**Kick-off: cargo quadcopter**

Clinics and depots on our rural routes wait hours for a van to bring a few kilograms. We will build an electric cargo quadcopter that flies one delivery box along a planned route and lands by itself. Local crews with little training will handle it.

**Flight**
- Payload 5 kg.
- 31 minutes of hover without payload, drawing 1,560 W on average. Our chargers take 44.4 V packs.
- Range 12 km with the payload.
- Lift of at least 1.5 times the loaded weight, even near the end of a charge.
- Mass 12 kg without payload, pack included.

**Cargo**
- The box measures up to 230 x 230 x 150 mm. Its base has a round recess in the middle, 50 mm wide and 10 mm deep. It is tied down with 15 mm webbing or 6 mm cord.
- A touchdown at 0.5 m/s must not bring the cargo against a hard stop.

**Ground**
- Rotors turning, it stays within a 1.6 m square. Stored with its propellers on, it takes a 1.0 m square and 700 mm of height.
- It stands on a 15 degree slope and survives a level landing at three times its loaded weight.
- It works from -10 to 40 °C, in rain.

**Crew and control**
- The pack is changed without tools.
- A person at the aircraft can disable the motors by hand.
- It sees obstacles ahead and the ground below, and shares data with other aircraft by radio. A pilot can still steer and stop it if the route computer or that radio fails.
- Lights show which way it is heading.

**Business**
- 50 aircraft a year.
- Production cost of at most EUR 9,000 each, and at most EUR 10,000 for tooling in all. Processes and suppliers are open.

**Design reasoning**

**1. What the flight and the landing ask**

The parts add up to about 13.8 kg, so I size for 18.8 kg loaded, not for the 17 kg hoped for. That is 184 N, or 46 N a rotor. Peak lift is set at 79 N a rotor. A landing at three times the weight puts 3 x 184.4 / 2 = 277 N on each leg.

**2. Rotors between the endurance and the landing square**

- A larger disc needs less power. I take 26 inch propellers, 660 mm across, with motors 779 mm apart. The tips pass 119 mm from each other.
- Empty, each rotor lifts 34 N. Its ideal power is 34^1.5 / √(2 x 1.225 x 0.342) = 217 W. At some 57% overall efficiency, plus the electronics, that is about 1,560 W.
- With 24 inches, power rises by 8%, and 31 minutes would empty the 888 Wh pack to its last 2%. With 30 inches and the same tip gap, the aircraft is 1,643 mm wide, over the 1.6 m limit. 28 inches would fit, at 1,541 mm, but leaves only 30 mm a side and needs longer arms, which bend at a lower frequency.

**3. The motor drives the hub directly**

- Loaded hover takes about 1.6 N m at 3,100 rpm; the motor is rated at 2.1. Peak lift takes 2.8 N m at 4,050 rpm, against 3.7. A belt would allow a smaller motor, but adds a part that wears.
- Uneven blade lift tilts the rotor with about 9 N m. Two 12 x 24 x 6 bearings, 25 mm apart, each take 9 / 0.025 = 360 N.
- Each blade pivots on a pin that is one with the hub, so it folds for storage. At peak speed a 42 g blade pulls 0.042 x 0.142 x 424² = 1.07 kN. Hub and top are 7075-T6.

**4. Arms that stay fixed**

- Folding arms would save floor space, but each needs a hinge that stays free of play. With the blades folded inward, the fixed frame is 0.88 m square and already fits.
- Each arm is a 40 x 36 mm carbon tube. Lift bends it at the root's mouth with 79 x 0.271 = 21 N m, only 10 MPa. Stiffness sets its size, since bending must stay above the rotors' 68 Hz.
- Split clamps hold both ends, and a cross bolt stops twisting.

**5. A shallow box for the body**

- Two 1.5 mm aluminium plates stand 60 mm apart, with folded webs beside each arm root. An arm's lift puts 79 x 0.33 = 26 N m on its root, or 26 / 0.06 = 433 N in each plate. A hard landing asks more: 277 x 0.221 / 0.06 = 1,020 N at each leg, so a folded channel stiffens the upper plate against that thrust.
- Carbon laminate would be lighter. Laser-cut aluminium is cheaper and takes pressed-in threads, so the cost aim decides.

**6. Cargo that sinks before it stops**

- The tray hangs on four posts with foam cushions, 16 N/mm in all. With 6.5 kg hanging, it sinks 4 mm; rubber stops wait at 16 mm.
- They are reached at 0.012 x √(16,000 / 6.5) = 0.6 m/s. A rigid tray on legs that give 2 mm would see 0.5² / 0.004 = 62 m/s², over 6 g.
- The foam works in compression under a captive piston, so torn foam cannot drop the cargo.
- The box enters from behind, over the rail: 174 mm high and 262 mm wide are free. A boss on the floor enters its recess.

**7. Legs without springs**

The tray protects the cargo, so each leg is a plain telescoping carbon strut, splayed 26 degrees, on a 340 mm skid. At 277 N the strut bends at its socket's mouth with 277 x 0.172 = 48 N m, or 78 MPa in the 30 mm tube.

**8. Current, pack and leads**

- The 12-cell pack slides in from the rear onto a floating socket. Hatch pads press it into a tapered seat, so the contacts carry no weight.
- Four motors draw 140 A at peak. Bus bars of 14 x 1 mm feed two 85 A terminals a pole.
- Power, signal and light leads run inside the arms. Rubber grommets guard the signal and light leads where they cross the upper plate.

**9. Two ways to steer**

A computer handles the route, the stereo camera, the landing camera and the radio link. The flight controller has its own receiver and range sensor, so a pilot can take over without the computer.

**10. Fifty a year, no moulds**

One mould for a cover of this size could use up the tooling budget. Covers are therefore sintered nylon with thin walls, bosses and vents in one piece.

**How the pieces are made**
- Plates, deck, straps: laser-cut 6061-T6. Webs: laser-cut and folded 5052-H32.
- Clamps, mounts, leg sockets, hubs: milled. Shafts, bells, motor bases: turned, the bells and bases finished on the mill.
- Tray rails: sawn box section, drilled in a jig.
- Covers, tray corners, floor: sintered PA12.
- Bought: motor kits, blades, bearings, ground carbon tubes, pack, speed controllers, sensors, radios.

**Order of assembly**
1. Fit arm roots, power board, pack cradle, leg sockets and webs to the lower plate.
2. Add the power switch, then the upper plate.
3. Fit the finished arms and level the motors before the caps are tightened.
4. Fit electronics, covers and belly.
5. Hang the posts, and bond the tray to them in place, so that they line up with their guides.
6. Add legs, pack and hatch, and the balanced propellers last.

For service, the canopy comes off with four screws, a propeller with four, and a leg with four bolts from below.

**Check against the brief**
- Payload 5 kg: met by calculation; hover uses 76% of rated torque, or 80% with 0.9 kg of parachute.
- 31 minutes at 1,560 W: the time is to be tested; it uses 806 of 888 Wh. The power is missed once the parachute named below is aboard: with 0.9 kg of it, hover takes 1,560 x (14.7 / 13.8)^1.5 = 1,715 W. Then 31 minutes take 886 Wh and empty the pack, so a larger pack or a lighter frame has to be worked out before release.
- 44.4 V: met, with 12 cells of 3.7 V.
- 12 km loaded: to be tested. Loaded hover lasts about 20 minutes, and under 19 with 0.9 kg of parachute, so it must average about 11 m/s, with no margin beyond the pack's reserve.
- Lift 1.5 times: 4 x 79 / 184 = 1.7, or 1.6 with 0.9 kg of parachute, to be tested on a spent pack.
- 12 kg: missed, at about 13.8 kg, to which the parachute named below adds. Metal plates are the price of a low unit cost, nylon covers that of low tooling cost. A question for the buyer: are this mass and the power it draws acceptable? Carbon laminate plates would save less than 0.5 kg.
- Box and lashings: met. The way in is 262 x 174 mm, the boss 40 mm wide and 7.5 mm high above the floor's ribs; the strap slots are 16 mm wide, the cord eyelets 6.5 mm.
- 0.5 m/s touchdown: not shown yet. A level touchdown with a centred load may reach 0.6 m/s, but only 0.49 if the foam is a fifth softer. The foam's tolerance, warmth and ageing, and an off-centre load, have to be worked out and its grade chosen to suit.
- Squares and height: met, at 1.44 m, 0.88 m and 596 mm.
- 15 degree slope: about 19 degrees backward, to be tested.
- Landing at three times the weight: to be tested. The struts pass by calculation, at 78 MPa, or 82 with the parachute, against some 500 for woven carbon laminate in compression; their joints, above all the nylon skid tees, need a drop test.
- Rain and temperature: to be tested. The body is vented and drained, not sealed.
- Pack without tools: met, with two thumb screws.
- Disabling by hand: missed with the rotors turning. At rest, a switch under the tail does it. Its button is flush, and a loose strap could trip it in flight, so a ring round it stands 5.7 mm past it. That holds off a strap lying across it, but the ring is 23 mm wide inside, and the end of a 15 mm strap or a 6 mm cord could still get in: whether one can press the button has to be tested before release. If so, the ring needs a cover that a hand can still open. With the rotors turning, the arm would reach in close to the rear ones, so the crew must stop them by radio first. Before release, the switch must be workable by hand from behind them, through a part that stows within the 1.0 m square. It has to bridge 720 - 225 = 495 mm; how it folds, stays steady in the downwash and keeps off the button in flight has to be worked out.
- Sensing, data link and takeover: fitted, to be tested.
- Lights: met. Red is on the left and green on the right, as in aviation practice. The other way round, an aircraft that approaches would look like one that leaves.
- 50 a year: not shown. That is about one a week, without moulds; suppliers' capacity and assembly hours have to be worked out.
- Cost and tooling: not costed. Laser-cut plates, sawn rails and sintered covers serve both, but quotes must be held against the EUR 9,000 and EUR 10,000 before release.

One weak spot I do not accept: a stopped motor brings the aircraft down. Before release it needs a parachute for its loaded weight; about 0.9 kg more would use up the 82 Wh left after 31 minutes. Its place, its release and how its lines clear the rotors have to be worked out, and the height it takes to open has to be tested. The model printed below does not yet have this parachute, or the part that works the switch from behind the rotors.

Weak spots that stay open: the legs swing at an estimated 50 Hz, within the rotors' 44 to 68 Hz and next to loaded hover at 52, and the arms' bending lies only just above. To clear 68 Hz, the legs need over (68 / 50)² = 1.85 times their stiffness: thicker struts and stiffer joints have to be designed before release. The first frame needs a tap test.

design.py (build123d, millimetres) builds the pieces and their assembly, and ends with product, the parts list, where each made piece names the folder of its shop programs. Its other words: bodies: what moves as one, the first standing still; joins: how the copies of a body hold; joints: a tree, each at 0 in the pose drawn; holds_by: the pair that keeps a setting, or hand, or load; stops: copies that meet at the end of a range; springs: their two ends; cables: drawn only; order: each copy with the way it comes from, and how far; show: about six seconds of the product at work; carries: the load of its use; yearly: how many are made in a year; spec: the ratings, loads, sizes and flows of such a product; drives: what moves each axis; tools: tool points with their payload; balances: it walks, flies, swims or balances. Part 1 of 5:

FILE: design.py
"""Cargo quadcopter: four direct-drive rotors, a faceted body, a damped open tray and two skid legs. The nose points to -y."""

import functools
import math

from build123d import *


# Centre frame
PLATE = 1.5
BAY = 60  # clear height between the centre plates
LOWER_Z = 422
BAY_Z = LOWER_Z + PLATE
MID_Z = BAY_Z + BAY / 2
UPPER_Z = BAY_Z + BAY
TOP_Z = UPPER_Z + PLATE
LOWER_PLAN = [(92, -255), (124, -230), (138, -188), (152, -188), (188, -152), (188, -116), (168, -110), (168, 110), (188, 116), (188, 152), (152, 188), (140, 188), (112, 221)]
UPPER_PLAN = [(80, -186), (92, -210), (102, -220), (140, -184), (154, -184), (183, -155), (176, -128), (161, -117), (161, 117), (176, 128), (183, 155), (154, 184), (138, 186), (110, 203)]
# The windows leave an X of bars from root to root in each plate. Those on the centre line are given by their +x half, the others stand on both sides
WINDOW_R = 5
LOWER_WINDOWS = [[(60, 176), (60, 213)], [(36, 51), (100, 100), (116, 160)], [(0, 6), (32, 39)], [(0, -20), (60, -74), (60, -96)]]
LOWER_SIDE_WINDOWS = [[(68, 178), (114, 178), (102, 202), (68, 202)], [(16, -6), (66, 39), (106, 39), (106, 14), (70, -54)], [(80, -50), (112, 6), (138, 6), (138, -64), (96, -64)],
                      [(121, 21), (149, 21), (149, 59), (121, 59)], [(10, -112), (62, -112), (90, -148), (90, -160), (10, -160)], [(64, -172), (92, -172), (92, -188), (84, -198), (64, -198)]]
UPPER_WINDOWS = [[(104, 176), (104, 192)], [(112, 142), (114, 158), (70, 164)], [(0, 76), (70, 132)], [(0, 6), (28, 34)], [(0, -20), (60, -74), (60, -92)], [(56, -113), (86, -150), (86, -168)]]
UPPER_SIDE_WINDOWS = [[(12, 68), (56, 68), (102, 106), (108, 132), (90, 132)], [(16, -6), (56, 24), (70, 34), (106, 34), (106, 4), (86, 0), (86, -24), (70, -54)],
                      [(80, -52), (96, -28), (126, -28), (124, -76), (106, -76)], [(138, 21), (152, 21), (152, 59), (138, 59)]]
WEB_X, WEB_T, WEB_BEND, WEB_FLANGE, WEB_SCREW_Z, WEB_END = 152, 1, 1, 13, 8, 6  # channels that carry the shear between legs and arm roots
FRONT_WEB, REAR_WEB = (-59, 61, 3, 42), (99, 42, 2, 32)  # middle, screw pitch, screws in a flange, lightening hole
CORNER_WEB, NOSE_WEB_AT, TAIL_WEB_AT = (0, 44, 2, 34), (214, 53), (110, 174)  # so that each root has a web on both sides: along and across a front arm; x and y
CROSS_WEB, CROSS_WEB_WINDOW = (-97.5, 53, 6, 34), (68, 26)  # closes the box across the front of the pack; its face, then as above
CABLE_WAY_X, CABLE_WAY_D, CROSS_HOLE_X = 98, 34, 57
LEG_TIE, LEG_TIE_Y, LEG_TIE_XS = (252, 18, 9), 45, (40, 120)  # a channel on the upper plate takes the thrust of the splayed legs
PILLAR_D = 6
CRADLE_PILLARS = [(76, -80), (76, LEG_TIE_Y), (76, 170)]
GROMMET_AT, GROMMET = (100, -12), (20, 15, 25, 2)  # hole, bore, outside, flange
LEAD_GROMMET_Y, LEAD_GROMMET, LEAD_CLIP_YS, LEAD_CLIP, LEAD_D = -135, (8, 4, 11, 2), (45, -7, -103), (10, 1), 2.5  # the safety switch's lead is clipped under the lower plate
CLEAR = {3: 3.4, 4: 4.5, 5: 5.5, 6: 6.6}
CLINCH = {3: (4.2, 6.3, 1.5), 6: (8.7, 11, 4)}  # shank, body, height
STUD_D, STUD_H = 4.2, 8  # self-clinching M3 standoffs
PILOT = 2.3  # for 2.9 mm thread-forming screws
INSERT, INSERT_HOLE = (5.6, 6), (5.6, 7.5)  # M4 heat-set inserts; their knurl, 6.3 across, melts into the wall and is left out
GAP = 0.3  # seam between printed covers

# Arms
HEADINGS = (225, 315, 45, 135)  # front -x, front +x, rear +x, rear -x
DIHEDRAL = 5
ROOT_R = 221
TUBE_D, TUBE_BORE, TUBE_L = 40, 36, 280
SOCKET_D, SOCKET_DEPTH, SOCKET_THROAT, SOCKET_LEAD = 40.05, 50, 37, 0.6
COLLAR = [(27, 12), (13, 25)]  # a quarter of the socket's octagon
COLLAR_W, COLLAR_H = COLLAR[0][0], COLLAR[1][1]
NECK_L, CAP_L, CAP_GAP = 14, 26, 0.5
MOUTH = NECK_L + CAP_L
CROSS_X = NECK_L + CAP_L / 2
CROSS_D = 4.1  # a close fit on the bolt that clocks the tube; the motors are levelled on a jig before the caps are drawn down
CAP_SCREW_Y, CAP_SEAT_Z, CAP_SEAT_D, CAP_TAP = 23.5, 11.5, 8, 10
CAP_PAD_W, CAP_PAD_Z = 20, 28
CAP_DIMPLE_X, CAP_DIMPLE_DEPTH = 8.5, 1
HOLLOW_D, HOLLOW_R, HOLLOW_END, CAP_HOLLOWS, NOSE_HOLLOWS = 5, 23.7, 2, (48, 62, 76), (48, 62)  # blind holes along the socket lighten it
POCKET_X, POCKET_W, POCKET_Z, POCKET_Y = 7, 9, 12.5, 20.5
DIMPLE_D, DIMPLE_Z, DIMPLE_DEPTH = 4, 3.5, 3
ROOT_L = 38  # the block between the plates
ROOT_SECTION = [(22.5, 6), (13, 33)]
ROOT_SCREW_X, ROOT_SCREW_Y, ROOT_TAP = 13, 8, 16
ROOT_CHANNEL_L, ROOT_CHANNEL_Z, ROOT_CHANNEL_R = 18, 22.8, 6.5
ROOT_RELIEF_D, ROOT_WEB = 42, 2
MOUNT_REACH = 52  # from the socket's neck to the motor's axis
MOUNT_WALL, MOUNT_KEEL, MOUNT_KNEE, MOUNT_THROAT_END, MOUNT_FILLET, MOTOR_SINK = 3, 0, (-9, -4), -24, 6.5, 9
SHELF_RIB, SHELF_ROOT = 2, -39  # a rib under each edge runs from the shelf's tip to the socket's knee
SHELF_Z, SHELF_T, SHELF_END, SHELF_HOLE, SHELF_VENT_D, SHELF_VENTS = -14, 4, 28, 26, 9, [(0, 20), (0, -20), (-29, 8), (-29, -8)]
ARM_RUN = TUBE_L + ROOT_L / 2 + 2 * (MOUTH - SOCKET_DEPTH)
MOTOR_R = ROOT_R + ARM_RUN * math.cos(math.radians(DIHEDRAL)) + MOUNT_REACH
POD_Z = 518.5
MOUNT_DROP = POD_Z - MID_Z - ARM_RUN * math.sin(math.radians(DIHEDRAL))

# Motor, with z = 0 on top of the pod
BEARING_BORE, BEARING_D, BEARING_W = 12, 24, 6  # 6901-2RS
BEARING_Z = (-7, 18)
SPACER_D, SPACER_BORE, CLAMPING = 14.5, 12.1, 0.8  # the shaft ends short of its washer, so that the screw always clamps the inner rings on their spacer
END_WASHER = (15, 5.3, 2)  # thick and hard, since it bridges the inner ring; its screw takes 2 N m and thread locker
PRELOAD = (23.5, 19, 0.3, 1.2)  # outside, bore, strip, fitted height: a wave spring, 2 high when free, lifts the upper bearing's sliding outer ring with 50 N
FOOT_D, FOOT_T, FOOT_PCD = 48, 7, 40
SCALLOP_D, SCALLOP_R = 20, 26.5  # between the foot's screws; they open the shelf's vents
COLUMN_D, STATOR_BORE, BASE_THROAT, BASE_RELIEF = 31, 29, 22, (25, 1, 15)
BASE_TOP, PRELOAD_Z = BEARING_Z[1] + BEARING_W, BEARING_Z[1] - PRELOAD[3]
STATOR_D, STATOR_Z, STACK, SLOTS, POLES, AIR_GAP = 81, 3.5, 20, 36, 42, 0.5
CAN_D, CAN_BORE, CAN_Z, RING_Z, RIM_Z = 90, 87, 1.5, 28, 34
BAND_GROOVES, BAND_GROOVE_W, BAND_DEPTH = (6.5, 11, 15.5, 20, 24.5), 1.2, 0.4
FLUTES, FLUTE_D = 48, 5
SPIGOT_Z, BELL_BORE = STATOR_Z + STACK, 84
CROWN_D, CROWN_BORE, CROWN_Z, CEILING_Z, CROWN_TOP = 70, 67, 41, 50, 53
VENTS, VENT_D, VENT_R, VENT_Z, VENT_H = 12, 12, 37.5, 42.5, 6
SPOKE_HOLES, SPOKE_HOLE_D, SPOKE_HOLE_R = 8, 12, 25
BOSS_D, HUB_Z = 34, 55.5
NAVE_D, NAVE_Z = 20, 39.5  # hangs from the ceiling, so that the shaft is bonded over 16 mm: the propeller's tilting moment of 9 N m presses the seat with 14 MPa
SHAFT_SEAT, SHAFT_HEAD, SHAFT_HEAD_T, SHAFT_HOLLOW, SHAFT_FLOOR, SHAFT_CORE, SHAFT_CORE_END = 15, 20, 2, 12.5, 28, 9, 10
PRESS, BOND, SLIP = 0.04, 0.04, 0.01  # on the diameter: a press fit's interference, a bonded seat's play, the shaft's play in its bearings

# Folding propeller
HANDS = (1, -1, 1, -1)  # 1: anticlockwise from above
PROP_ANGLES = (-48, 44, -28, 28)
PIVOT_X, HUB_W, HUB_T, HUB_CHAMFER = 20, 34, 8.5, 2.5
HUB_SCREW = (4, 13)  # four M3 through top and cheeks, so that the propeller comes off in one
HUB_PILOT_DEPTH, HUB_POCKET_D, HUB_POCKET_DEPTH = 2.5, 18, 5
CHEEK_L, CHEEK_Y, BALANCE_X, BALANCE_D = 14, 10, 4, 2.5
BLADE_T, BLADE_ROOT_D, WASHER_T, WASHER_D = 5, 29, 0.5, 24
# A wave spring, 1.23 high when free, presses each blade between two acetal washers with 30 N: it takes 110 N mm to fold, twice what its weight asks
WAVE_D, WAVE_BORE, WAVE_T, WAVE_H, SHIM_T = 16, 10.2, 0.2, 0.8, 0.5
FORK_PLAY = 0.2
WAVE_SEAT, WAVE_DEPTH = WAVE_D + 0.4, SHIM_T + WAVE_H - FORK_PLAY
FORK = BLADE_T + 2 * WASHER_T + FORK_PLAY
PIVOT_BORE, PIVOT_PLAY, PIVOT_ENTRY, PIVOT_LEAD = 10, 0.05, 2.6, 0.4  # pins in one with the hub take the blades' pull, and locate washers and top
PIVOT_D, PIVOT_L = PIVOT_BORE - PIVOT_PLAY, FORK + PIVOT_ENTRY
BLADE_BORE = 12  # holds a polymer bush, which keeps the carbon off the pin
PIVOT_SEAT, PIVOT_SEAT_Z = 11, 5
TOP_T, DOME_D, DOME_H, DOME_CHAMFER = 3, 29, 3.5, 1.5
DOME_HOLES, DOME_HOLE_R, DOME_HOLE_D, DOME_HOLE_Z = 6, 9.5, 4, 2
# Stations from the pivot: distance, chord, leading edge, thickness, pitch angle, rise
BLADE = [(8, 21, 10.5, 4.4, 0, 0), (18, 21, 10.5, 4.4, 0, 0), (30, 26, 12, 4.6, 7, 0), (45, 41, 16, 4.8, 18, 0), (62, 57, 20.5, 5, 24, 0), (85, 66, 23, 5, 23, 0), (120, 63, 22, 4.4, 17.5, -0.5),
         (160, 55, 19.5, 3.7, 14, -1), (205, 45, 16.5, 3, 11, -2), (245, 36, 14, 2.4, 9.5, -3), (275, 29.5, 12, 2, 8.5, -3.5), (295, 24, 10, 1.7, 8, -4), (305, 18, 8, 1.4, 8, -4.5), (310, 10, 5, 1, 8, -4.5)]
FOLD = 97.5  # the blade meets the hub's cheek

# Pod
WALL = 1.5
POD_D, POD_LOW_D, POD_STEP_D = 102, 99, 74
POD_SPLIT, POD_FLOOR, POD_BOTTOM, POD_SEAMS = -36, -57, -68, (-12, -41, -29.5)
POD_SCREW, POD_POST_D = (22, 20.5), 8.4
TIP_LENS_Z, TIP_LENS_W, SIDE_LENS_Z, SIDE_LENS_W, LENS_H = -24, 64, -47.5, 52, 7
BEZEL, POD_SLOT_Z, POD_SLOT = 1, -8, (36, 3)
STEP_SLOT_Z, STEP_SLOT, STEP_SLOT_HEADINGS = -61, (12, 4), (50, 130, 230, 310)
ESC = (44, 32, 22)
ESC_SCREW_X, ESC_SEAT = 17, 0.5
LAMP, LAMP_R, LAMP_PEG_X, LAMP_PEG, LAMP_PLUG_X = (38, 10, 1), 40, 16, 2, 9  # a board stands upright behind each lens, and shines straight out
PHASE_X, PHASE_YS, PHASE_Z, PHASE_PLUG = 32, (-5, 0, 5), -30, (3.5, 3)  # bullet plugs

# Body shells: points of the +x half
SKIN, ENGRAVED = 1.2, 0.4
LEDGE_Z, CHIN_Z, BEVEL = 492, 408, 12
CANOPY_PLAN = [(80, -264), (91, -247), (118, -192), (136, -50), (136, 50), (118, 192), (108, 200)]
ROOF_FRONT, ROOF_REAR, SHOULDER, WAIST = (60, -158, 533), (60, 135, 525), (102, -148, 523), (116, -45, 521)
BROW, REAR_SHOULDER, REAR_BROW = (58, -264, 494), (102, 136, 515), (60, 200, 497)
RIM_W, RIM_LIFT, SEAL_T = 7, 2, 3  # a spray strip along three sides, squeezed by a third; the body is vented and drains
SPLIT_Y = -160  # canopy and nose part here to fit the printer
LAP, LAP_GAP, LAP_TAPE = 10, 1, (8, 1.5)  # the nose laps under the canopy from side to side, on foam tape
RIM_Y = SPLIT_Y + LAP + 1
GROOVE_X, GROOVE = 57, [(SPLIT_Y, 534), (-178, 519), (-255, 490), (-260, 485), (-260, 400)]
SPINE_X, SPINE = 38, [(-150, 532.8), (-180, 533), (-274, 484), (-274, 458), (-270, 454), (-240, 454)]
SPINE_BEVEL, CHEEK_BEVEL = [(-270, 486), (-274, 480)], 2.5
FACE_Y = GROOVE[-1][0]
BAR_Z, BAR_L, BAR_H, BAR_LENS_X, BAR_LENS_L = 469, 68, 9, 20, 24
BAR_BOARD, BAR_BOARD_Y, BAR_SCREW_X = (66, 18, 1.6), -264, 4
EYE_Z, EYE_X, EYE_D, EYE_RING, EYE_RING_DEPTH = 429, 31, 11, 18, 2
VISOR, VISOR_R, VISOR_CHAMFER, VISOR_SCREW, VISOR_PILOT = (94, 38, 14), 15, 3, (20, 14.5), 9.5
CAMERA, VISOR_WALL, VISOR_FILLET, VISOR_RELIEF = (80, 20, 9), 2.5, 3.5, (42, 19, 3)
ROOF_VENT_Y, ROOF_VENT = -104, (68, 26)
MEMBRANE = (72, 30, 0.3)  # keeps rain off the computer
ROOF_PADS, ROOF_PAD, ROOF_DIMPLES, ROOF_DIMPLE = (34, 98), (26, 18), (67, 92), (8, 14)
PUCK_Y, PUCK_Z, PUCK_D, PUCK_TOP_D, PUCK_H, PUCK_SCREW_R = 15, 530, 44, 40, 42, 17.5
GNSS, GNSS_FLAT, PUCK_ANGLES = (28, 36), 12, (90, 220, 320)  # a flat and uneven screws point the compass forward, and a pad holds it down
CHEEK_PLAN = [(150, -190), (134, -242), (101, -273), (80, -273)]
CHEEK_SCREWS, NOSE_SCREW, SIDE_SCREW, TAIL_SCREW = [(126, -204), (104, -236)], (56, -248), (161, -85), (102, 209)
SIDE_X, SIDE_VENT = 170, (110, 26)
BAND_PLAN, BAND_Z = [(190, 116), (190, 158), (158, 190)], 496
BAND_SCREWS, BAND_RING = [(156, 156), (156, 125)], (13, 11)
LUG_X, LUG_Y, LUG_Z, LUG_W, LUG_T, EAR_T = 135, 122, 503, 13, 8, 12
EAR_SEAT_Z, LUG_DIMPLE = 505.5, 4  # the canopy's screws stand upright in its ears, and draw it down on its seal
BAND_DIMPLES, FLANK_DIMPLES = [(3, (166, 126)), (2.5, (170, 143)), (2.5, (143, 153))], [(8, 134, 458), (3, 146, 476), (3, 128, 436)]  # diameter and place
TAIL_PLAN = [(150, 190), (116, 225), (0, 225)]
HATCH, HATCH_SCREW_X, HATCH_BOSS, PUSHER_X, PAD_SQUEEZE = (180, 60, 2), 78, 4, 60, 1
THUMB_L, THUMB_THREAD, FINGER_D = 20, 6, 18  # the screws' waists stay captive in inserts of the hatch; a finger reaches the pack's button through it
LANYARD_XS, LANYARD_Z = (-62, -98), 430
BELLY_PLAN, BELLY_Z, BELLY_WALL = [(86, -215), (104, -197), (104, 112), (86, 130)], 372, 1
BELLY_SCREWS = [(109, -176), (109, -72), (109, 98)]
LOOKOUT, LOOKOUT_D, LOOKOUT_Z, SENSOR = (60, -198), 34, 356, (24, 16)

# Supply and avionics
PACK_VOLTS, PEAK_AMPS = 44.4, 140
BATTERY, BATTERY_Y, PLUG = (140, 270, 56), -95, (30, 14, 12)
PACK_TAPER, PACK_PLAY, PACK_SHORT = (8, 3), (0.5, 0.6), 0.8  # its tapered nose wedges in the cradle, short of the end wall: the plug carries no load
PACK_KEY_X, PACK_KEY, PACK_HANDLE, PACK_BUTTON = 65, 2, 28, 8
CRADLE_END, CRADLE_RAMP, CRADLE_FLARE = 219.5, 12, 0.7
JACK, JACK_SCREW_X, JACK_FLOAT, JACK_LEAD = (38, 20, 22), 25, 0.6, 1.2
CLIP_X, CLIP_Z, CLIP_ROOM = 91, 451, (13, 5)  # holds a rear arm's two power wires
BREAKER, BREAKER_Y, BREAKER_EAR, BREAKER_POLE, POLE, BARRIER = (48, 34, 18), -172, 28.5, 11, (11, 2), (2, 12)
POLE_X, POLE_STUD = 12, 10  # plus lies at +x and minus at -x, from socket to board; the studs are M5
RING_LUG, RING_LUG_TUBE = (26, 11, 2), (6.8, 4.8, 9)  # length, width and palm of a 10 mm2 tube lug; outside, bore and length of its barrel
LUG_STOP = (1.5, 0.1)  # thickness and play of the ribs that keep a lug from turning with its nut
BUS_BAR, BUS_END, BUS_DROP_Y = (14, 1), 6.5, -191.5  # tinned copper, from the switch down to the board
TERMINAL, TERMINAL_YS, TERMINAL_PIN, TERMINAL_PITCH, TERMINAL_HOLE = (10, 3), (16, 2), (1.13, 2.5), 4.43, 1.85  # two of 85 A on each pole share the 140 A
TAP_FUSE, TAP_FUSE_AT = (10, 28, 12), (95, -105)  # guards the thin lead to the converter board, and is reached under the canopy
POWER_BOARD, POWER_HOLES, POWER_Y = (120, 52, 2), (54, 20), -216
FRONT_PLUG, REAR_PLUG, PLUG_PITCH = (49, -3), (34, 15), 7.2  # XT60 plugs
CONVERTER_BOARD, CONVERTER_HOLES, CONVERTER_Y = (116, 84, 1.6), (39, 37), 100
CONVERTER_PLUGS = {"in": (26, -36), "5 V a": (8, -35), "5 V b": (-8, -35), "computer": (-24, -36), "radio": (-50, -26), "nose": (52, -24),
                   "pod 1": (-52, -12), "pod 2": (52, -12), "pod 3": (52, 0), "pod 4": (-52, 0)}
BAR_PLUG = (16, 0)
DECK, DECK_FEET, DECK_Y = (96, 158, 1.5), [(42, -98), (42, 30)], -44
COMPUTER, COMPUTER_HOLES, COMPUTER_Y = (88, 52, 25), (39, 21), -96
AUTOPILOT, AUTOPILOT_Y = (44, 70, 20), -8
ISOLATOR = (7, 6)
PAD = (14, 4)  # firm sponge of 200 kPa at 25%: each presses with 39 N
RADIO, RADIO_Y, RADIO_EAR = (48, 66, 14), 40, 29
RADIO_PORT_X, AERIAL, AERIAL_X = 15, (12, 50, 1), 91  # two upright dipoles, outside the metal frame, at nose and tail
RECEIVER, RECEIVER_Y, RECEIVER_WHIP = (24, 16, 6), -196, (3, 36)
BOARD_HOLE = 3.2
SWITCH_BARREL, SWITCH_THREAD_L, SWITCH_HEAD, SWITCH_HEAD_H, SWITCH_BUTTON, SWITCH_RAISE, SWITCH_TRAVEL = 16, 15, 18, 2, 12, 0.3, 2.5
SWITCH_DEPTH, SWITCH_TABS, SWITCH_TAB_L, SWITCH_NUT, SWITCH_PANEL = 26, (-4, 0, 4), 7, 18, 2
SWITCH_GUARD = (27, 23, 8)  # outside, bore and height of a ring that keeps a strap lying across it off the button; a strap's end could still get in
CHIN, CHIN_L, DUCT = 28, 54, 9  # under the tail, on the centre line: the switch lies 90 mm outside both rear discs and 175 mm below them

# Legs; the skids are alike, with the tee behind the middle
LEG_X, LEG_Y, SPLAY = 160, 40, 26
STRUT_D, SHIN_D, SKID_D = 30, 28, 32
STRUT_TOP, STRUT_L, SHIN_L = -10, 220, 240
SKID_L, SKID_END, SKID_CAP_D, SKID_CAP_L, SKID_CAP_END = 340, 156, 40, 22, 4  # the rear ends stand 19 degrees behind the centre of mass
LEG_RUN = (LOWER_Z - SKID_CAP_D / 2) / math.cos(math.radians(SPLAY))
LEG_BOSS_D, LEG_BOSS_Z, LEG_MOUTH, LEG_THROAT, LEG_PIN_Z = 37, -15, -55, 28, -36
LEG_FLANGE, LEG_FLANGE_W, LEG_FLANGE_T, LEG_FLANGE_HOLE = (-52, 21), 60, 4, (24, -35)
BULKHEAD, BULKHEAD_X, BULKHEAD_HOLE = (50, 60, 1), 135, 26
LEG_SPACER_AF = 7  # four threaded spacers are bonded flat on the bulkhead's walls and screwed to the upper plate, so that a leg comes off by itself
LEG_BOLT = (BULKHEAD[0] / 2 - BULKHEAD[2] - LEG_SPACER_AF / 2, 24.5)
CLAMP_D, CLAMP_H, CLAMP_LUG, CLAMP_LUG_W, CLAMP_SLIT, CLAMP_SCREW = 40, 30, 32, 16, 1.6, (26, 7.5)
CLAMP_FILLET, CLAMP_BORES, LEG_SEAT, LEG_FILLET = 6.5, (STRUT_D + 0.05, SHIN_D + 0.05), STRUT_D + 0.05, 20
CLAMP_DIMPLE = (5, 2)
TEE_D, TEE_L, TEE_H, TEE_RING_D, TEE_TOP, TEE_SEAT, TEE_BOLTS, TEE_WALL = 38, 84, 56, 42, 84, 19, (40, 72), 2.2

# Tray and posts
POST_X, POST_Y = 158, 120
HEAD_AF, HEAD_Z, HEAD_SEAT, HEAD_PIN_Z = 52, 386, 402, 393
SLEEVE_D, SLEEVE_ROOT, SLEEVE_BORE, SLEEVE_Z, SLEEVE_FLOOR = 44, 42, 39, 327, 3
RIBS, RIB_PITCH, RIB_GROOVE, RIB_START = 14, 3.6, 1.6, 6
BUSH_D, BUSH_FLANGE, BUSH_T = 22, 38, 2
BUFFER_D, BUFFER_BORE, BUFFER_T = 38, 17.5, 6
# The stem runs in the bush, and an acetal ring under the piston's head in the sleeve's bore, 45 mm higher: two guides
STEM_D, STEM_BORE, PISTON_D, PISTON_T = 18, 16, 28, 1.5
STEM_PLAY, STEM_END_PLAY = 0.15, 0.06  # the stem is relieved where it runs, since the bush closes in its seat and in frost; its end fits the plug closely
RING_BORE, RING_T, RING_PLAY = 19, 2.5, 0.1
# Foam of 75 kPa at 25% gives 16 N/mm in all: the loaded tray sinks 4 mm, and meets its rubber bump stops at 4 g, in a touchdown of 0.6 m/s
CUSHION_D, CUSHION_BORE, CUSHION_T, SAG, REBOUND = 37, 26, 40, 16, 1
BUMP_D, BUMP_BORE, BUMP_T = 24, 19, CUSHION_T - SAG
POST_COLLAR_D, POST_COLLAR_H, FERRULE_D, FERRULE_L, POST_PIN_Z = 54, 20, 32, 22, 309
POST_COLLAR_TOP = SLEEVE_Z - BUFFER_T - REBOUND
POST_D, POST_L = 28, 120
POST_PLUG, PLUG_WAIST = (25.8, 30), (21, 4, 15)  # outside, length; its waist and where that lies: bonded in the tube, and reamed for the piston's stem
TRAY_Z, TRAY_H = 132, 66
CORNER_PLAN = [(-24, -40), (34, -40), (42, -32), (42, 24), (-8, 24), (-24, 8)]
SOCKLE_AF, SOCKLE_H, SOCKLE_PIN_Z = 47, 30, 78
RAIL_W, RAIL_WALL, RAIL_END, BOX_R = 20, 1, 24, 1.5
DRAIN_D, DRAIN_PITCH, DRAIN_END = 14, 18, 40  # holes in the rails' undersides drain and lighten them
UPPER_RAIL, LOWER_RAIL = (20, 53), (15, 10.5)  # height, and height of the middle
END_RAIL_Y, SIDE_RAIL_X, WING_T, END_WING, SIDE_WING, RAIL_BOLT = -26, 28, 24, 54, 58, 34
END_RAIL_L, SIDE_RAIL_L = 2 * (POST_X - RAIL_END), 2 * (POST_Y - RAIL_END)
STRAP, STRAP_X, STRAP_Z, STRAP_SCREW = (18, 74, 1.5), 15, 45, 29
STRAP_HOLE, CORNER_DIMPLES, CORNER_SLOT = (2.5, 14), [(29, 12), (29, 57)], (6, 46, -16)
EYELET_Z, EYELET_D, EYELET_FLANGE, EYELET_BORE, EYELET_L = -10, 9, 13, 6.5, 14
EYELET_BOSS, GUSSET_T, GUSSET_HOLE, WING_SEAM = 36, 1.4, (4, -21, -4.5), 42
GUSSET = [(-31, -15), (-27, -15), (-8, 0), (-8, 2), (-24, 14), (-34, TRAY_H), (-39, TRAY_H), (-39, 0), (-31, 0)]  # y and z; two of them run from the eyelet's boss up the wall to the roof
SILL = (18, 2)  # depth and thickness: it leads a lashing's pull from the boss into both side walls
TIE_X, TIE, TIE_WALL = 76, (26, 28), 6
FLOOR, FLOOR_T, SLATS = (344, 244), 1.5, 9


ADD, CUT, KEEP = Mode.ADD, Mode.SUBTRACT, Mode.INTERSECT
LOW = (Align.CENTER, Align.CENTER, Align.MIN)
HIGH = (Align.CENTER, Align.CENTER, Align.MAX)
UP, DOWN, AFT, FORE = (0, 0, 1), (0, 0, -1), (0, 1, 0), (0, -1, 0)


def sin(angle):
    return math.sin(math.radians(angle))


def cos(angle):
    return math.cos(math.radians(angle))


def both(points):
    """Each point and its twin across x = 0."""
    return [(side * p[0], *p[1:]) for p in points for side in (1, -1)]


def four(x, y):
    return [(x, y), (-x, y), (-x, -y), (x, -y)]


def whole(half):
    """A closed outline from its +x half."""
    return [*half, *[(-x, y) for x, y in reversed(half) if x]]


def quartered(quarter):
    return whole([*[(x, -y) for x, y in reversed(quarter)], *quarter])


def spot(place, x=0, y=0, z=0):
    return tuple((place * Pos(x, y, z)).position)


def way(place, x=0, y=0, z=0):
    return tuple(Vector(spot(place, x, y, z)) - place.position)


def facing(point, direction):
    """A place whose z axis points along direction."""
    return Location(Plane(point, z_dir=direction))


def profile(plane, points, grow=0, radius=0):
    with BuildSketch(plane) as sketch:
        turn = sum(a[0] * b[1] - a[1] * b[0] for a, b in zip(points, [*points[1:], points[0]]))
        Polygon(*(points if turn > 0 else points[::-1]), align=None)
        if grow:
            offset(amount=grow, kind=Kind.INTERSECTION)
        if radius:
            fillet(sketch.vertices(), radius)
    return sketch.sketch


def prism(plane, points, start, end, mode=ADD, grow=0, radius=0):
    extrude(profile(plane.offset(start), points, grow, radius), amount=end - start, dir=plane.z_dir, mode=mode)


def prisms(plane, outlines, start, end, mode=ADD, radius=0):
    extrude([profile(plane.offset(start), points, radius=radius).face() for points in outlines], amount=end - start, dir=plane.z_dir, mode=mode)


def turned(points, mode=ADD, start=0, arc=360):
    """A section of (radius, z) points, revolved about z."""
    revolve(profile(Plane.XZ.rotated((0, 0, start)), points), Axis.Z, arc, mode=mode)


def block(x0, x1, y0, y1, z0, z1, mode=ADD):
    with Locations(((x0 + x1) / 2, (y0 + y1) / 2, (z0 + z1) / 2)):
        Box(abs(x1 - x0), abs(y1 - y0), abs(z1 - z0), mode=mode)


def rods(d, points, direction, length, mode=ADD):
    with Locations(*[facing(p, direction) for p in points]):
        Cylinder(d / 2, length, align=LOW, mode=mode)


def pins(d, points, z0, z1, mode=ADD):
    rods(d, [(x, y, z0) for x, y in points], UP, z1 - z0, mode)


def rectangle(x0, x1, y0, y1):
    return [(x0, y0), (x1, y0), (x1, y1), (x0, y1)]


def centred(width, height, x=0, y=0):
    return rectangle(x - width / 2, x + width / 2, y - height / 2, y + height / 2)


def octagon(across, x=0, y=0):
    return [(x + across / 2 / cos(22.5) * cos(22.5 + 45 * k), y + across / 2 / cos(22.5) * sin(22.5 + 45 * k)) for k in range(8)]


def circle_of(radius, count, start=0):
    return [(radius * cos(start + 360 * k / count), radius * sin(start + 360 * k / count)) for k in range(count)]


def faceted(facets, inside, inset=0, twin=True):
    """The body round the point inside that flat facets bound, each through three points; twin adds their mirror images."""
    with BuildPart() as body:
        with Locations(inside):
            Box(700, 700, 400)
        for side in (1, -1) if twin else (1,):
            for points in facets:
                a, b, c = (Vector(side * x, y, z) for x, y, z in points)
                normal = (b - a).cross(c - a).normalized()
                normal = normal if normal.dot(a - Vector(inside)) > 0 else -normal
                if side > 0 or abs(normal.X) > 1e-6:
                    split(bisect_by=Plane(a - normal * inset, z_dir=normal), keep=Keep.BOTTOM)
    return body.part


def level(z):
    return [(0, 0, z), (1, 0, z), (0, 1, z)]


def upright(plan):
    return [[(*a, 0), (*b, 0), (*a, 1)] for a, b in zip(plan, plan[1:])]


def bevelled(plan, z, size):
    """45 degree facets along a plan's edge at height z: a top edge if size is positive, else a bottom edge."""
    facets = []
    for a, b in zip(plan, plan[1:]):
        inward = Vector(a[1] - b[1], b[0] - a[0]).normalized()
        inward = inward * (abs(size) if inward.dot(Vector(*a)) < 0 else -abs(size))
        facets.append([(*a, z - size), (*b, z - size), (a[0] + inward.X, a[1] + inward.Y, z)])
    return facets


def mirrored(part):
    with BuildPart() as twin:
        add(mirror(part, Plane.YZ, mode=Mode.PRIVATE))
    return twin.part


ALONG_Y = Plane((0, 0, 0), x_dir=(1, 0, 0), z_dir=(0, -1, 0))  # sketches in x and z; offsets run toward the nose

# Standard parts
SOCKET_HEAD = {3: (5.5, 2.5), 4: (7, 3), 5: (8.5, 4), 6: (10, 5)}  # head, key
BUTTON_HEAD = {3: (5.7, 1.65, 2), 4: (7.6, 2.2, 2.5), 5: (9.5, 2.75, 3)}  # head, height, key
LOCK_NUT = {3: (5.5, 2.4, 4), 4: (7, 3.2, 5), 5: (8, 4.7, 6.2)}  # across flats, hexagon, height


def key_socket(size, top, depth):
    with BuildSketch(Plane.XY.offset(top)) as key:
        RegularPolygon(size / 2, 6, major_radius=False)
    extrude(key.sketch, amount=-depth, mode=CUT)


def shank(d, length):
    return [(0, -length), (0.38 * d, -length), (d / 2, 0.12 * d - length), (d / 2, 0)]


def make_cap_screw(d, length):
    head, key = SOCKET_HEAD[d]
    with BuildPart() as screw:
        turned([*shank(d, length), (head / 2, 0), (head / 2, 0.9 * d), (0.45 * head, d), (0, d)])
        key_socket(key, d, 0.55 * d)
    return screw.part


def make_button_screw(d, length):
    head, high, key = BUTTON_HEAD[d]
    with BuildPart() as screw:
        turned([*shank(d, length), (head / 2, 0), (head / 2, 0.15 * high), (0.42 * head, 0.55 * high), (0.25 * head, high), (0, high)])
        key_socket(key, high, 0.6 * high)
    return screw.part


def make_countersunk_screw(d, length):
    with BuildPart() as screw:
        turned([*shank(d, length)[:3], (d / 2, -0.62 * d), (1.12 * d, 0), (0, 0)])
        key_socket(2.5, 0, 2)
    return screw.part


def make_tapping_screw(length):
    with BuildPart() as screw:
        turned([(0, -length), (0.3, -length), (1.45, 2.3 - length), (1.45, 0), (2.75, 0), (2.75, 1.4), (1.8, 2.4), (0, 2.4)])
        block(-1.4, 1.4, -0.35, 0.35, 1, 3, CUT)
        block(-0.35, 0.35, -1.4, 1.4, 1, 3, CUT)
    return screw.part


def make_lock_nut(d):
    across, body, high = LOCK_NUT[d]
    with BuildPart() as nut:
        with BuildSketch():
            RegularPolygon(across / 2, 6, major_radius=False)
        extrude(amount=body)
        Cylinder(0.46 * across, high, align=LOW)
        Cylinder(d / 2, high, align=LOW, mode=CUT)
    return nut.part


def cross_bolt(grip, z, depth, frame=Location()):
    """Cuts the way of an M4 bolt along y: a counterbore in front, a pocket for its lock nut behind. It works as a pin, and is only drawn snug."""
    with Locations(frame * facing((0, -grip / 2, z), FORE)):
        Cylinder(5, depth, align=LOW, mode=CUT)
        Cylinder(CLEAR[4] / 2, grip, align=HIGH, mode=CUT)
    with BuildSketch(frame * facing((0, grip / 2, z), AFT)) as pocket:
        RegularPolygon(LOCK_NUT[4][0] / 2 + 0.15, 6, major_radius=False)
    extrude(pocket.sketch, amount=depth, mode=CUT)


def make_sleeve(outside, bore, length, start=0):
    with BuildPart() as sleeve:
        with BuildSketch(Plane.XY.offset(start)):
            Circle(outside / 2)
            Circle(bore / 2, mode=CUT)
        extrude(amount=length)
    return sleeve.part


def make_clinch_nut(d):
    neck, body, high = CLINCH[d]
    with BuildPart() as nut:
        turned([(d / 2, -0.9), (neck / 2, -0.9), (neck / 2, 0), (body / 2, 0), (body / 2, high), (d / 2, high)])
    return nut.part


def make_thumb_screw():
    with BuildPart() as screw:
        turned([*shank(4, THUMB_L)[:3], (2, THUMB_THREAD - THUMB_L), (1.5, THUMB_THREAD - THUMB_L + 0.5), (1.5, 0), (7.6, 0), (8, 0.4), (8, 3.1), (7.6, 3.5), (0, 3.5)])
        with PolarLocations(8, 46):
            Box(0.6, 0.6, 8, rotation=(0, 0, 45), mode=CUT)
    return screw.part


def make_wave_washer(outside, bore, thick, high):
    rise = (high - thick) / 2
    waves = [Edge.make_spline([(d / 2 * cos(a), d / 2 * sin(a), rise + rise * cos(3 * a)) for a in range(0, 360, 10)], periodic=True) for d in (bore, outside)]
    with BuildPart() as washer:
        extrude(Face.make_surface_from_curves(*waves), amount=thick, dir=UP)
    return washer.part


def make_grommet(hole, bore, outside, flange):
    with BuildPart() as grommet:
        with Locations((0, 0, flange / 2), (0, 0, -PLATE - flange / 2)):
            Cylinder(outside / 2, flange)
        fillet(grommet.edges(), 0.4 * flange)
        pins(hole, [(0, 0)], -PLATE, 0)
        pins(bore, [(0, 0)], -PLATE - flange, flange, CUT)
        fillet(grommet.edges().filter_by(GeomType.CIRCLE).filter_by(lambda e: abs(e.radius - bore / 2) < 0.01), 0.2 * flange)
    return grommet.part


def make_tube(outside, bore, length, holes=(), d=4.2):
    """Roll-wrapped carbon tube, bought ground to size, cut to length and cross-drilled: holes are (z, direction)."""
    with BuildPart() as tube:
        with BuildSketch():
            Circle(outside / 2)
            Circle(bore / 2, mode=CUT)
        extrude(amount=length)
        for z, direction in holes:
            with Locations(facing((0, 0, z), direction)):
                Cylinder(d / 2, outside + 2, mode=CUT)
    return tube.part


# Arm roots and motor mounts. In both, x runs along the tube toward the socket's mouth.
ROOT_LEVEL = Rot(0, DIHEDRAL, 0)  # the centre plates, seen from the root
MOUNT_IN_POD = Pos(-MOUNT_REACH, 0, -MOUNT_DROP) * Rot(0, 0, 180) * Rot(0, DIHEDRAL, 0)
POD_IN_MOUNT = MOUNT_IN_POD.inverse()
MOUNT_BACK = MOUTH - SOCKET_DEPTH
MOUNT_REAR = MOUNT_BACK - MOUNT_WALL
ROOT_RELIEF_DEPTH = ROOT_L + MOUNT_BACK - ROOT_WEB
MOTOR_SCREWS = circle_of(FOOT_PCD / 2, 4, 45)
POD_SCREWS = [POD_SCREW, (-POD_SCREW[0], -POD_SCREW[1])]
ESC_SCREWS = both([(ESC_SCREW_X, 0)])
LAMP_PEGS = both([(LAMP_PEG_X, 0)])


def hollows(x, angles, side):
    """Where the lightening holes of a socket's upper (1) or lower (-1) half start."""
    return [(x, end * HOLLOW_R * cos(angle), side * HOLLOW_R * sin(angle)) for angle in angles for end in (1, -1)]


MOUNT_HOLLOWS = [(hollows(NECK_L, NOSE_HOLLOWS, 1), (-1, 0, 0), NECK_L - MOUNT_BACK), (hollows(MOUNT_BACK, NOSE_HOLLOWS, -1), (1, 0, 0), SOCKET_DEPTH - HOLLOW_END)]
ROOT_HOLLOWS = hollows(ROOT_L / 2 + NECK_L, NOSE_HOLLOWS, 1)


def tube_socket(x):
    """Cuts the tube's seat in an octagonal nose whose neck starts at x."""
    rods(SOCKET_D, [(x + MOUTH, 0, 0)], (-1, 0, 0), SOCKET_DEPTH, CUT)
    with Locations(facing((x + MOUTH - SOCKET_LEAD, 0, 0), (1, 0, 0))):
        Cone(SOCKET_D / 2, SOCKET_D / 2 + SOCKET_LEAD, SOCKET_LEAD, align=LOW, mode=CUT)
    block(x + NECK_L, x + MOUTH, -COLLAR_W, COLLAR_W, 0, COLLAR_H, CUT)
    for d, depth in ((3, CAP_TAP), (2.5, CAP_TAP + 1.5)):
        pins(d, [(x + CROSS_X, y) for y in (CAP_SCREW_Y, -CAP_SCREW_Y)], -depth, 0, CUT)
    pins(CROSS_D, [(x + CROSS_X, 0)], -COLLAR_H, 0, CUT)
    for side in (1, -1):
        for end in (1, -1):
            with BuildSketch(ALONG_Y.offset(side * POCKET_Y)) as pocket:
                SlotCenterPoint((x + POCKET_X, end * (POCKET_Z + 6)), (x + POCKET_X, end * POCKET_Z), POCKET_W)
            extrude(pocket.sketch, amount=COLLAR_W - POCKET_Y, dir=(0, -side, 0), mode=CUT)
        rods(DIMPLE_D, [(x + POCKET_X, side * COLLAR_W, z) for z in (DIMPLE_Z, -DIMPLE_Z)], (0, -side, 0), DIMPLE_DEPTH, CUT)


def root_side():
    """The root's block seen from the side: it lies between the level plates, with a channel facing each."""
    with BuildSketch(ALONG_Y) as side:
        Rectangle(ROOT_L + 8, BAY, rotation=-DIHEDRAL)
        with Locations(*[(end * BAY / 2 * sin(DIHEDRAL), end * (ROOT_CHANNEL_Z + 15)) for end in (1, -1)]):
            RectangleRounded(ROOT_CHANNEL_L, 30, ROOT_CHANNEL_R, mode=CUT)
    return side.sketch


def make_root_clamp():
    with BuildPart() as root:
        prism(Plane.YZ, quartered(ROOT_SECTION), -ROOT_L / 2, ROOT_L / 2)
        extrude(root_side(), amount=COLLAR_W, both=True, mode=KEEP)
        prism(Plane.YZ, quartered(COLLAR), ROOT_L / 2, ROOT_L / 2 + MOUTH)
        tube_socket(ROOT_L / 2)
        rods(HOLLOW_D, ROOT_HOLLOWS, (-1, 0, 0), NECK_L - HOLLOW_END, CUT)
        rods(SOCKET_THROAT, [(-ROOT_L / 2, 0, 0)], (1, 0, 0), ROOT_L, CUT)
        rods(ROOT_RELIEF_D, [(-ROOT_L / 2, 0, 0)], (1, 0, 0), ROOT_RELIEF_DEPTH, CUT)
        for end in (1, -1):
            rods(4, [spot(ROOT_LEVEL, x, y, end * BAY / 2) for x, y in four(ROOT_SCREW_X, ROOT_SCREW_Y)], way(ROOT_LEVEL, z=-end), ROOT_TAP, CUT)
    return root.part


def mount_side():
    """The motor mount seen from the side: the shelf is level, the socket follows the arm."""
    shelf = lambda x, z: spot(POD_IN_MOUNT, x, 0, z)[::2]
    top, under = shelf(SHELF_END, SHELF_Z), shelf(SHELF_END, SHELF_Z - SHELF_T)
    slope = math.tan(math.radians(DIHEDRAL))
    with BuildSketch(ALONG_Y) as side:
        Polygon((MOUTH, -COLLAR_H), (MOUTH, COLLAR_H), (top[0] + (COLLAR_H - top[1]) / slope, COLLAR_H), top, under, MOUNT_KNEE, (MOUNT_KEEL, -COLLAR_H), align=None)
        fillet(side.vertices().sort_by_distance((*MOUNT_KNEE, 0))[0], MOUNT_FILLET)
    return side.sketch


SHELF_CHANNEL = rectangle(SHELF_ROOT, SHELF_END + 2 * MOUNT_FILLET, SHELF_RIB - COLLAR_W, COLLAR_W - SHELF_RIB)


def make_motor_mount():
    with BuildPart() as mount:
        prism(Plane.YZ, quartered(COLLAR), MOUNT_REAR, MOUTH)
        block(-90, MOUNT_REAR, -COLLAR_W, COLLAR_W, -COLLAR_H, COLLAR_H)
        extrude(mount_side(), amount=COLLAR_W, both=True, mode=KEEP)
        tube_socket(0)
        rods(SOCKET_THROAT, [(0, 0, 0)], (-1, 0, 0), -MOUNT_THROAT_END, CUT)
        prism(Plane(POD_IN_MOUNT), SHELF_CHANNEL, POD_BOTTOM, SHELF_Z - SHELF_T, CUT, radius=MOUNT_FILLET)
        for start, direction, depth in MOUNT_HOLLOWS:
            rods(HOLLOW_D, start, direction, depth, CUT)
        with Locations(POD_IN_MOUNT):
            pins(SHELF_HOLE, [(0, 0)], SHELF_Z - SHELF_T, SHELF_Z, CUT)
            pins(SHELF_VENT_D, SHELF_VENTS, SHELF_Z - SHELF_T, SHELF_Z, CUT)
            pins(CLEAR[4], MOTOR_SCREWS, SHELF_Z - SHELF_T, SHELF_Z, CUT)
            pins(CLEAR[3], POD_SCREWS, SHELF_Z - SHELF_T - 1, SHELF_Z + 1, CUT)
            pins(3, ESC_SCREWS, SHELF_Z - SHELF_T, SHELF_Z, CUT)
            with Locations(*[(x, y, SHELF_Z - SHELF_T) for x, y in MOTOR_SCREWS]):
                Cone(MOTOR_SINK / 2, CLEAR[4] / 2, (MOTOR_SINK - CLEAR[4]) / 2, align=LOW, mode=CUT)
    return mount.part


def cap_section():
    return whole([(COLLAR_W, CAP_GAP), *COLLAR, (CAP_PAD_W / 2, CAP_PAD_Z)])


def make_tube_cap():
    with BuildPart() as cap:
        prism(Plane.YZ, cap_section(), NECK_L + GAP, MOUTH)
        rods(SOCKET_D, [(NECK_L, 0, 0)], (1, 0, 0), CAP_L, CUT)
        screws = [(CROSS_X, y) for y in (CAP_SCREW_Y, -CAP_SCREW_Y)]
        pins(CLEAR[3], screws, 0, CAP_PAD_Z, CUT)
        pins(CROSS_D, [(CROSS_X, 0)], 0, CAP_PAD_Z, CUT)
        pins(CAP_SEAT_D, screws, CAP_SEAT_Z, CAP_PAD_Z, CUT)
        pins(DIMPLE_D, [(CROSS_X + x, 0) for x in (CAP_DIMPLE_X, -CAP_DIMPLE_X)], CAP_PAD_Z - CAP_DIMPLE_DEPTH, CAP_PAD_Z, CUT)
        rods(HOLLOW_D, hollows(NECK_L, CAP_HOLLOWS, 1), (1, 0, 0), CAP_L - HOLLOW_END, CUT)
    return cap.part


# Motor
STATOR_SEAT, BEARING_SEAT = STATOR_BORE - BOND, BEARING_D + BOND / 2
BASE_OUTSIDE = [(STATOR_SEAT / 2 - 0.5, BASE_TOP), (STATOR_SEAT / 2, BASE_TOP - 0.5), (STATOR_SEAT / 2, STATOR_Z), (COLUMN_D / 2, STATOR_Z), (COLUMN_D / 2, SHELF_Z + FOOT_T),
                (FOOT_D / 2, SHELF_Z + FOOT_T), (FOOT_D / 2, SHELF_Z + 0.5), (FOOT_D / 2 - 0.5, SHELF_Z)]
BASE_INSIDE = [(BEARING_SEAT / 2 + 0.4, BASE_TOP), (BEARING_SEAT / 2, BASE_TOP - 0.4), (BEARING_SEAT / 2, PRELOAD_Z), (BASE_THROAT / 2, PRELOAD_Z), (BASE_THROAT / 2, BEARING_Z[0] + BEARING_W),
               (BEARING_SEAT / 2, BEARING_Z[0] + BEARING_W), (BEARING_SEAT / 2, BEARING_Z[0]), (BEARING_SEAT / 2 + 0.5, BEARING_Z[0] - 0.5), (BEARING_SEAT / 2 + 0.5, SHELF_Z)]

def make_motor_base():
    with BuildPart() as base:
        turned(BASE_OUTSIDE + BASE_INSIDE[::-1])
        pins(BASE_RELIEF[0], [(0, 0)], *BASE_RELIEF[1:], CUT)
        pins(SCALLOP_D, circle_of(SCALLOP_R, 4), SHELF_Z, SHELF_Z + FOOT_T, CUT)
        pins(4, MOTOR_SCREWS, SHELF_Z, SHELF_Z + FOOT_T, CUT)
    return base.part


SPACER_L = BEARING_Z[1] - BEARING_Z[0] - BEARING_W
SPACER_MOUTH = [(SPACER_BORE / 2 + 0.3, SPACER_L), (SPACER_BORE / 2, SPACER_L - 0.3)]


def make_bearing_spacer():
    with BuildPart() as spacer:
        turned([(SPACER_BORE / 2, 0), (SPACER_D / 2, 0), (SPACER_D / 2, SPACER_L), *SPACER_MOUTH])
    return spacer.part


def make_stator():
    with BuildPart() as stator:
        with BuildSketch(Plane.XY.offset(STATOR_Z)):
            Circle(STATOR_D / 2)
            Circle(STATOR_D / 2 - 1, mode=CUT)
            with PolarLocations(STATOR_D / 2, SLOTS, 180 / SLOTS):
                Rectangle(4, 1.6, mode=CUT)
            with PolarLocations(34, SLOTS):
                Rectangle(12, 2.4)
            Circle(29)
            with PolarLocations(22.5, 8):
                Circle(4, mode=CUT)
            Circle(STATOR_BORE / 2, mode=CUT)
        extrude(amount=STACK)
    return stator.part


def make_windings():
    with BuildPart() as coils:
        with Locations((0, 0, STATOR_Z + STACK / 2)):
            with PolarLocations(34.2, SLOTS):
                Box(9.6, 4.8, STACK + 5)
                Box(10, 2.4, STACK, mode=CUT)
        turned([(28, STATOR_Z - 2.4), (30.5, STATOR_Z - 2.4), (30.5, STATOR_Z - 0.5), (28, STATOR_Z - 0.5)])
    return coils.part


def make_magnets():
    inner = STATOR_D / 2 + AIR_GAP
    with BuildPart() as magnets:
        turned([(inner, STATOR_Z - 1), (CAN_BORE / 2 - 0.03, STATOR_Z - 1), (CAN_BORE / 2 - 0.03, SPIGOT_Z), (inner, SPIGOT_Z)])
        with Locations((0, 0, STATOR_Z)):
            with PolarLocations(CAN_BORE / 2, POLES):
                Box(8, 1, STACK, align=LOW, mode=CUT)
    return magnets.part


FLUTE_PLACES, FLUTE_END = circle_of(CAN_D / 2 - BAND_DEPTH + 0.1 + FLUTE_D / 2, FLUTES), BAND_GROOVES[0] + BAND_GROOVE_W / 2


def make_flux_ring():
    with BuildPart() as ring:
        turned([(CAN_BORE / 2, CAN_Z), (CAN_D / 2, CAN_Z), (CAN_D / 2, RING_Z), (CAN_BORE / 2 + 0.3, RING_Z), (CAN_BORE / 2, RING_Z - 0.3)])
        for z in BAND_GROOVES:
            turned(rectangle(CAN_D / 2 - BAND_DEPTH, CAN_D, z, z + BAND_GROOVE_W), CUT)
        pins(FLUTE_D, FLUTE_PLACES, FLUTE_END, RING_Z, CUT)
    return ring.part


BALANCE_OUTSIDE = [(CAN_D / 2, RIM_Z), (CAN_D / 2 + 0.3, RIM_Z - 0.3)]
BALANCE_INSIDE = [(CAN_BORE / 2 + 0.3, RIM_Z), (CAN_BORE / 2, RIM_Z - 0.3)]


def make_balance_ring():
    with BuildPart() as ring:
        turned([*BALANCE_OUTSIDE, (BALANCE_OUTSIDE[-1][0], RING_Z), (CAN_BORE / 2, RING_Z), *BALANCE_INSIDE[::-1]])
    return ring.part


BELL_OUTSIDE = [(CAN_D / 2, RIM_Z), (CAN_D / 2, RIM_Z + 2), (CAN_D / 2 - 2, RIM_Z + 4), (CROWN_D / 2 + 2, CROWN_Z - 1), (CROWN_D / 2, CROWN_Z), (CROWN_D / 2, CROWN_TOP - 1),
                (CROWN_D / 2 - 1, CROWN_TOP), (BOSS_D / 2, CROWN_TOP), (BOSS_D / 2, HUB_Z)]
BELL_INSIDE = [(BELL_BORE / 2, SPIGOT_Z), (BELL_BORE / 2, RIM_Z + 1.5), (CROWN_BORE / 2, NAVE_Z), (CROWN_BORE / 2, CEILING_Z)]
SPIGOT_D = CAN_BORE - BOND
BELL_SPIGOT = [(SPIGOT_D / 2 - 0.4, SPIGOT_Z), (SPIGOT_D / 2, SPIGOT_Z + 0.7), (SPIGOT_D / 2, RIM_Z)]
HUB_SCREWS, SPOKE_PLACES = four(*HUB_SCREW), circle_of(SPOKE_HOLE_R, SPOKE_HOLES)


def make_bell():
    with BuildPart() as bell:
        turned([*BELL_SPIGOT, *BELL_OUTSIDE, (SHAFT_SEAT / 2 + 0.4, HUB_Z), (SHAFT_SEAT / 2, HUB_Z - 0.4), (SHAFT_SEAT / 2, NAVE_Z), (NAVE_D / 2, NAVE_Z), (NAVE_D / 2, CEILING_Z),
                *BELL_INSIDE[::-1]])
        pins(VENT_D, circle_of(VENT_R, VENTS), VENT_Z, VENT_Z + VENT_H, CUT)
        pins(SPOKE_HOLE_D, SPOKE_PLACES, CEILING_Z, HUB_Z, CUT)
        pins(3, HUB_SCREWS, CEILING_Z, HUB_Z, CUT)
    return bell.part


SHAFT_END = BEARING_Z[0] + CLAMPING
SHAFT_TAP, JOURNAL_D, SHAFT_NECK = 12, BEARING_BORE - SLIP, SHAFT_SEAT - BOND
SHAFT_OUTSIDE = [(JOURNAL_D / 2 - 0.5, SHAFT_END), (JOURNAL_D / 2, SHAFT_END + 0.5), (JOURNAL_D / 2, BASE_TOP), (SHAFT_SEAT / 2 - 0.1, BASE_TOP), (SHAFT_SEAT / 2 - 0.1, NAVE_Z - 1),
                 (SHAFT_NECK / 2, NAVE_Z), (SHAFT_NECK / 2, HUB_Z), (SHAFT_HEAD / 2 - 0.02, HUB_Z), (SHAFT_HEAD / 2 - 0.02, HUB_Z + SHAFT_HEAD_T - 0.4),
                 (SHAFT_HEAD / 2 - 0.42, HUB_Z + SHAFT_HEAD_T)]


def make_motor_shaft():
    with BuildPart() as shaft:
        turned([(2.5, SHAFT_END), *SHAFT_OUTSIDE, (SHAFT_HOLLOW / 2, HUB_Z + SHAFT_HEAD_T), (SHAFT_HOLLOW / 2, SHAFT_FLOOR), (SHAFT_CORE / 2, SHAFT_FLOOR - 0.65),
                (SHAFT_CORE / 2, SHAFT_CORE_END), (2.1, SHAFT_CORE_END - 0.85), (2.1, SHAFT_END + SHAFT_TAP), (2.5, SHAFT_END + SHAFT_TAP)])
    return shaft.part


# Propeller, with z = 0 on top of the bell
PIVOTS = both([(PIVOT_X, 0)])
HUB_CHEEKS = [rectangle(-CHEEK_L / 2, CHEEK_L / 2, side * CHEEK_Y, side * HUB_W / 2) for side in (1, -1)]
DOME_HOLE_PLACES = [(x + u, v) for x, _ in PIVOTS for u, v in circle_of(DOME_HOLE_R, DOME_HOLES, 30)]


def hub_outline():
    with BuildSketch() as outline:
        SlotCenterToCenter(2 * PIVOT_X, HUB_W)
    return outline.sketch


def make_hub():
    with BuildPart() as hub:
        extrude(hub_outline(), amount=HUB_T)
        chamfer(hub.edges().group_by(Axis.Z)[0], HUB_CHAMFER)
        prisms(Plane.XY, HUB_CHEEKS, HUB_T, HUB_T + FORK)
        pins(PIVOT_D, PIVOTS, HUB_T, HUB_T + PIVOT_L)
        chamfer(hub.edges().group_by(Axis.Z)[-1], PIVOT_LEAD)
        pins(SHAFT_HEAD, [(0, 0)], 0, HUB_PILOT_DEPTH, CUT)
        pins(SHAFT_HOLLOW, [(0, 0)], 0, HUB_T, CUT)
        pins(HUB_POCKET_D, PIVOTS, 0, HUB_POCKET_DEPTH, CUT)
        pins(5, PIVOTS, 0, HUB_T + PIVOT_L, CUT)
        pins(CLEAR[3], HUB_SCREWS, 0, HUB_T + FORK, CUT)
        rods(BALANCE_D, [(x, -HUB_W / 2, HUB_T + FORK / 2) for x in (BALANCE_X, -BALANCE_X)], AFT, HUB_W, CUT)
    return hub.part


def make_hub_top():
    high = TOP_T + DOME_H
    with BuildPart() as top:
        extrude(hub_outline(), amount=TOP_T)
        pins(DOME_D, PIVOTS, TOP_T, high)
        chamfer(top.edges().group_by(Axis.Z)[-1], DOME_CHAMFER)
        pins(CLEAR[5], PIVOTS, 0, high, CUT)
        pins(PIVOT_SEAT, PIVOTS, PIVOT_SEAT_Z, high, CUT)
        pins(PIVOT_BORE, PIVOTS, 0, PIVOT_ENTRY, CUT)
        pins(WAVE_SEAT, PIVOTS, 0, WAVE_DEPTH, CUT)
        pins(DOME_HOLE_D, DOME_HOLE_PLACES, DOME_HOLE_Z, high, CUT)
        pins(CLEAR[3], HUB_SCREWS, 0, high, CUT)
    return top.part


def airfoil(chord, lead, thick, pitch):
    camber = 0.03 * chord * min(pitch / 12, 1)
    points = [(lead - chord * (1 - cos(t)) / 2, thick / 2 * sin(t) * (0.88 + 0.3 * cos(t)) + camber * sin(t) ** 2) for t in range(0, 360, 30)]
    return Face(Wire([Edge.make_spline(points, periodic=True, parameters=list(range(len(points) + 1)))]))


def make_blade(hand):
    """Moulded carbon blade along +x from its pivot; hand 1 lifts when it turns anticlockwise."""
    with BuildPart() as blade:
        loft([Plane((x, 0, rise), x_dir=(0, hand * cos(pitch), sin(pitch)), z_dir=(hand, 0, 0)) * airfoil(chord, lead, thick, pitch) for x, chord, lead, thick, pitch, rise in BLADE])
        Cylinder(BLADE_ROOT_D / 2, BLADE_T)
        Cylinder(BLADE_BORE / 2, BLADE_T, mode=CUT)
    return blade.part


# Pod
def neck_room(grow, start, end, mode):
    prism(Plane(MOUNT_IN_POD * Plane.YZ.location), quartered(COLLAR), start, end, mode, grow)


def lens_window(z, wide, heading, mode, grow=0):
    prism(Plane.YZ.rotated((0, 0, heading)), centred(wide, LENS_H, 0, z), 0, POD_D, mode, grow, 3)


def pod_recess(radius, z, wide, high, heading):
    """A shallow slot that follows the pod's wall."""
    with BuildPart(mode=Mode.PRIVATE) as slot:
        turned(rectangle(radius - ENGRAVED, radius + 1, z - high, z + high))
        prism(Plane.YZ.rotated((0, 0, heading)), centred(wide, high, 0, z), 0, POD_D, KEEP, radius=0.4 * high)
    add(slot.part, mode=CUT)


def make_pod_shell():
    r = POD_D / 2
    with BuildPart() as shell:
        turned([(FOOT_D / 2 + 1, 0), (r - 3, 0), (r, -3), (r, POD_SEAMS[0] + 0.5), (r - 0.5, POD_SEAMS[0]), (r, POD_SEAMS[0] - 0.5), (r, POD_SEAMS[2] + 0.5), (r - 0.5, POD_SEAMS[2]),
                (r, POD_SEAMS[2] - 0.5), (r, POD_SPLIT + 1), (r - 1, POD_SPLIT), (r - WALL - 0.2, POD_SPLIT),
                (r - WALL - 0.2, POD_SPLIT + 3), (r - WALL, POD_SPLIT + 4), (r - WALL, -3.6), (r - 3.6, -WALL), (FOOT_D / 2 + 1, -WALL)])
        for heading in (0, 90, 180, 270):
            turned(rectangle(PHASE_X - 3, PHASE_X + 8, -WALL, 0), CUT, heading - 26, 52)
        pins(7, POD_SCREWS, SHELF_Z, -WALL)
        pins(PILOT, POD_SCREWS, SHELF_Z, -WALL, CUT)
        lens_window(TIP_LENS_Z, TIP_LENS_W, 0, CUT)
        pod_recess(r, TIP_LENS_Z, TIP_LENS_W + 2 * BEZEL, LENS_H + 2 * BEZEL, 0)
        for heading in (75, -75):
            pod_recess(r, POD_SLOT_Z, *POD_SLOT, heading)
        neck_room(0.4, MOUNT_REAR, NECK_L, CUT)
    return shell.part
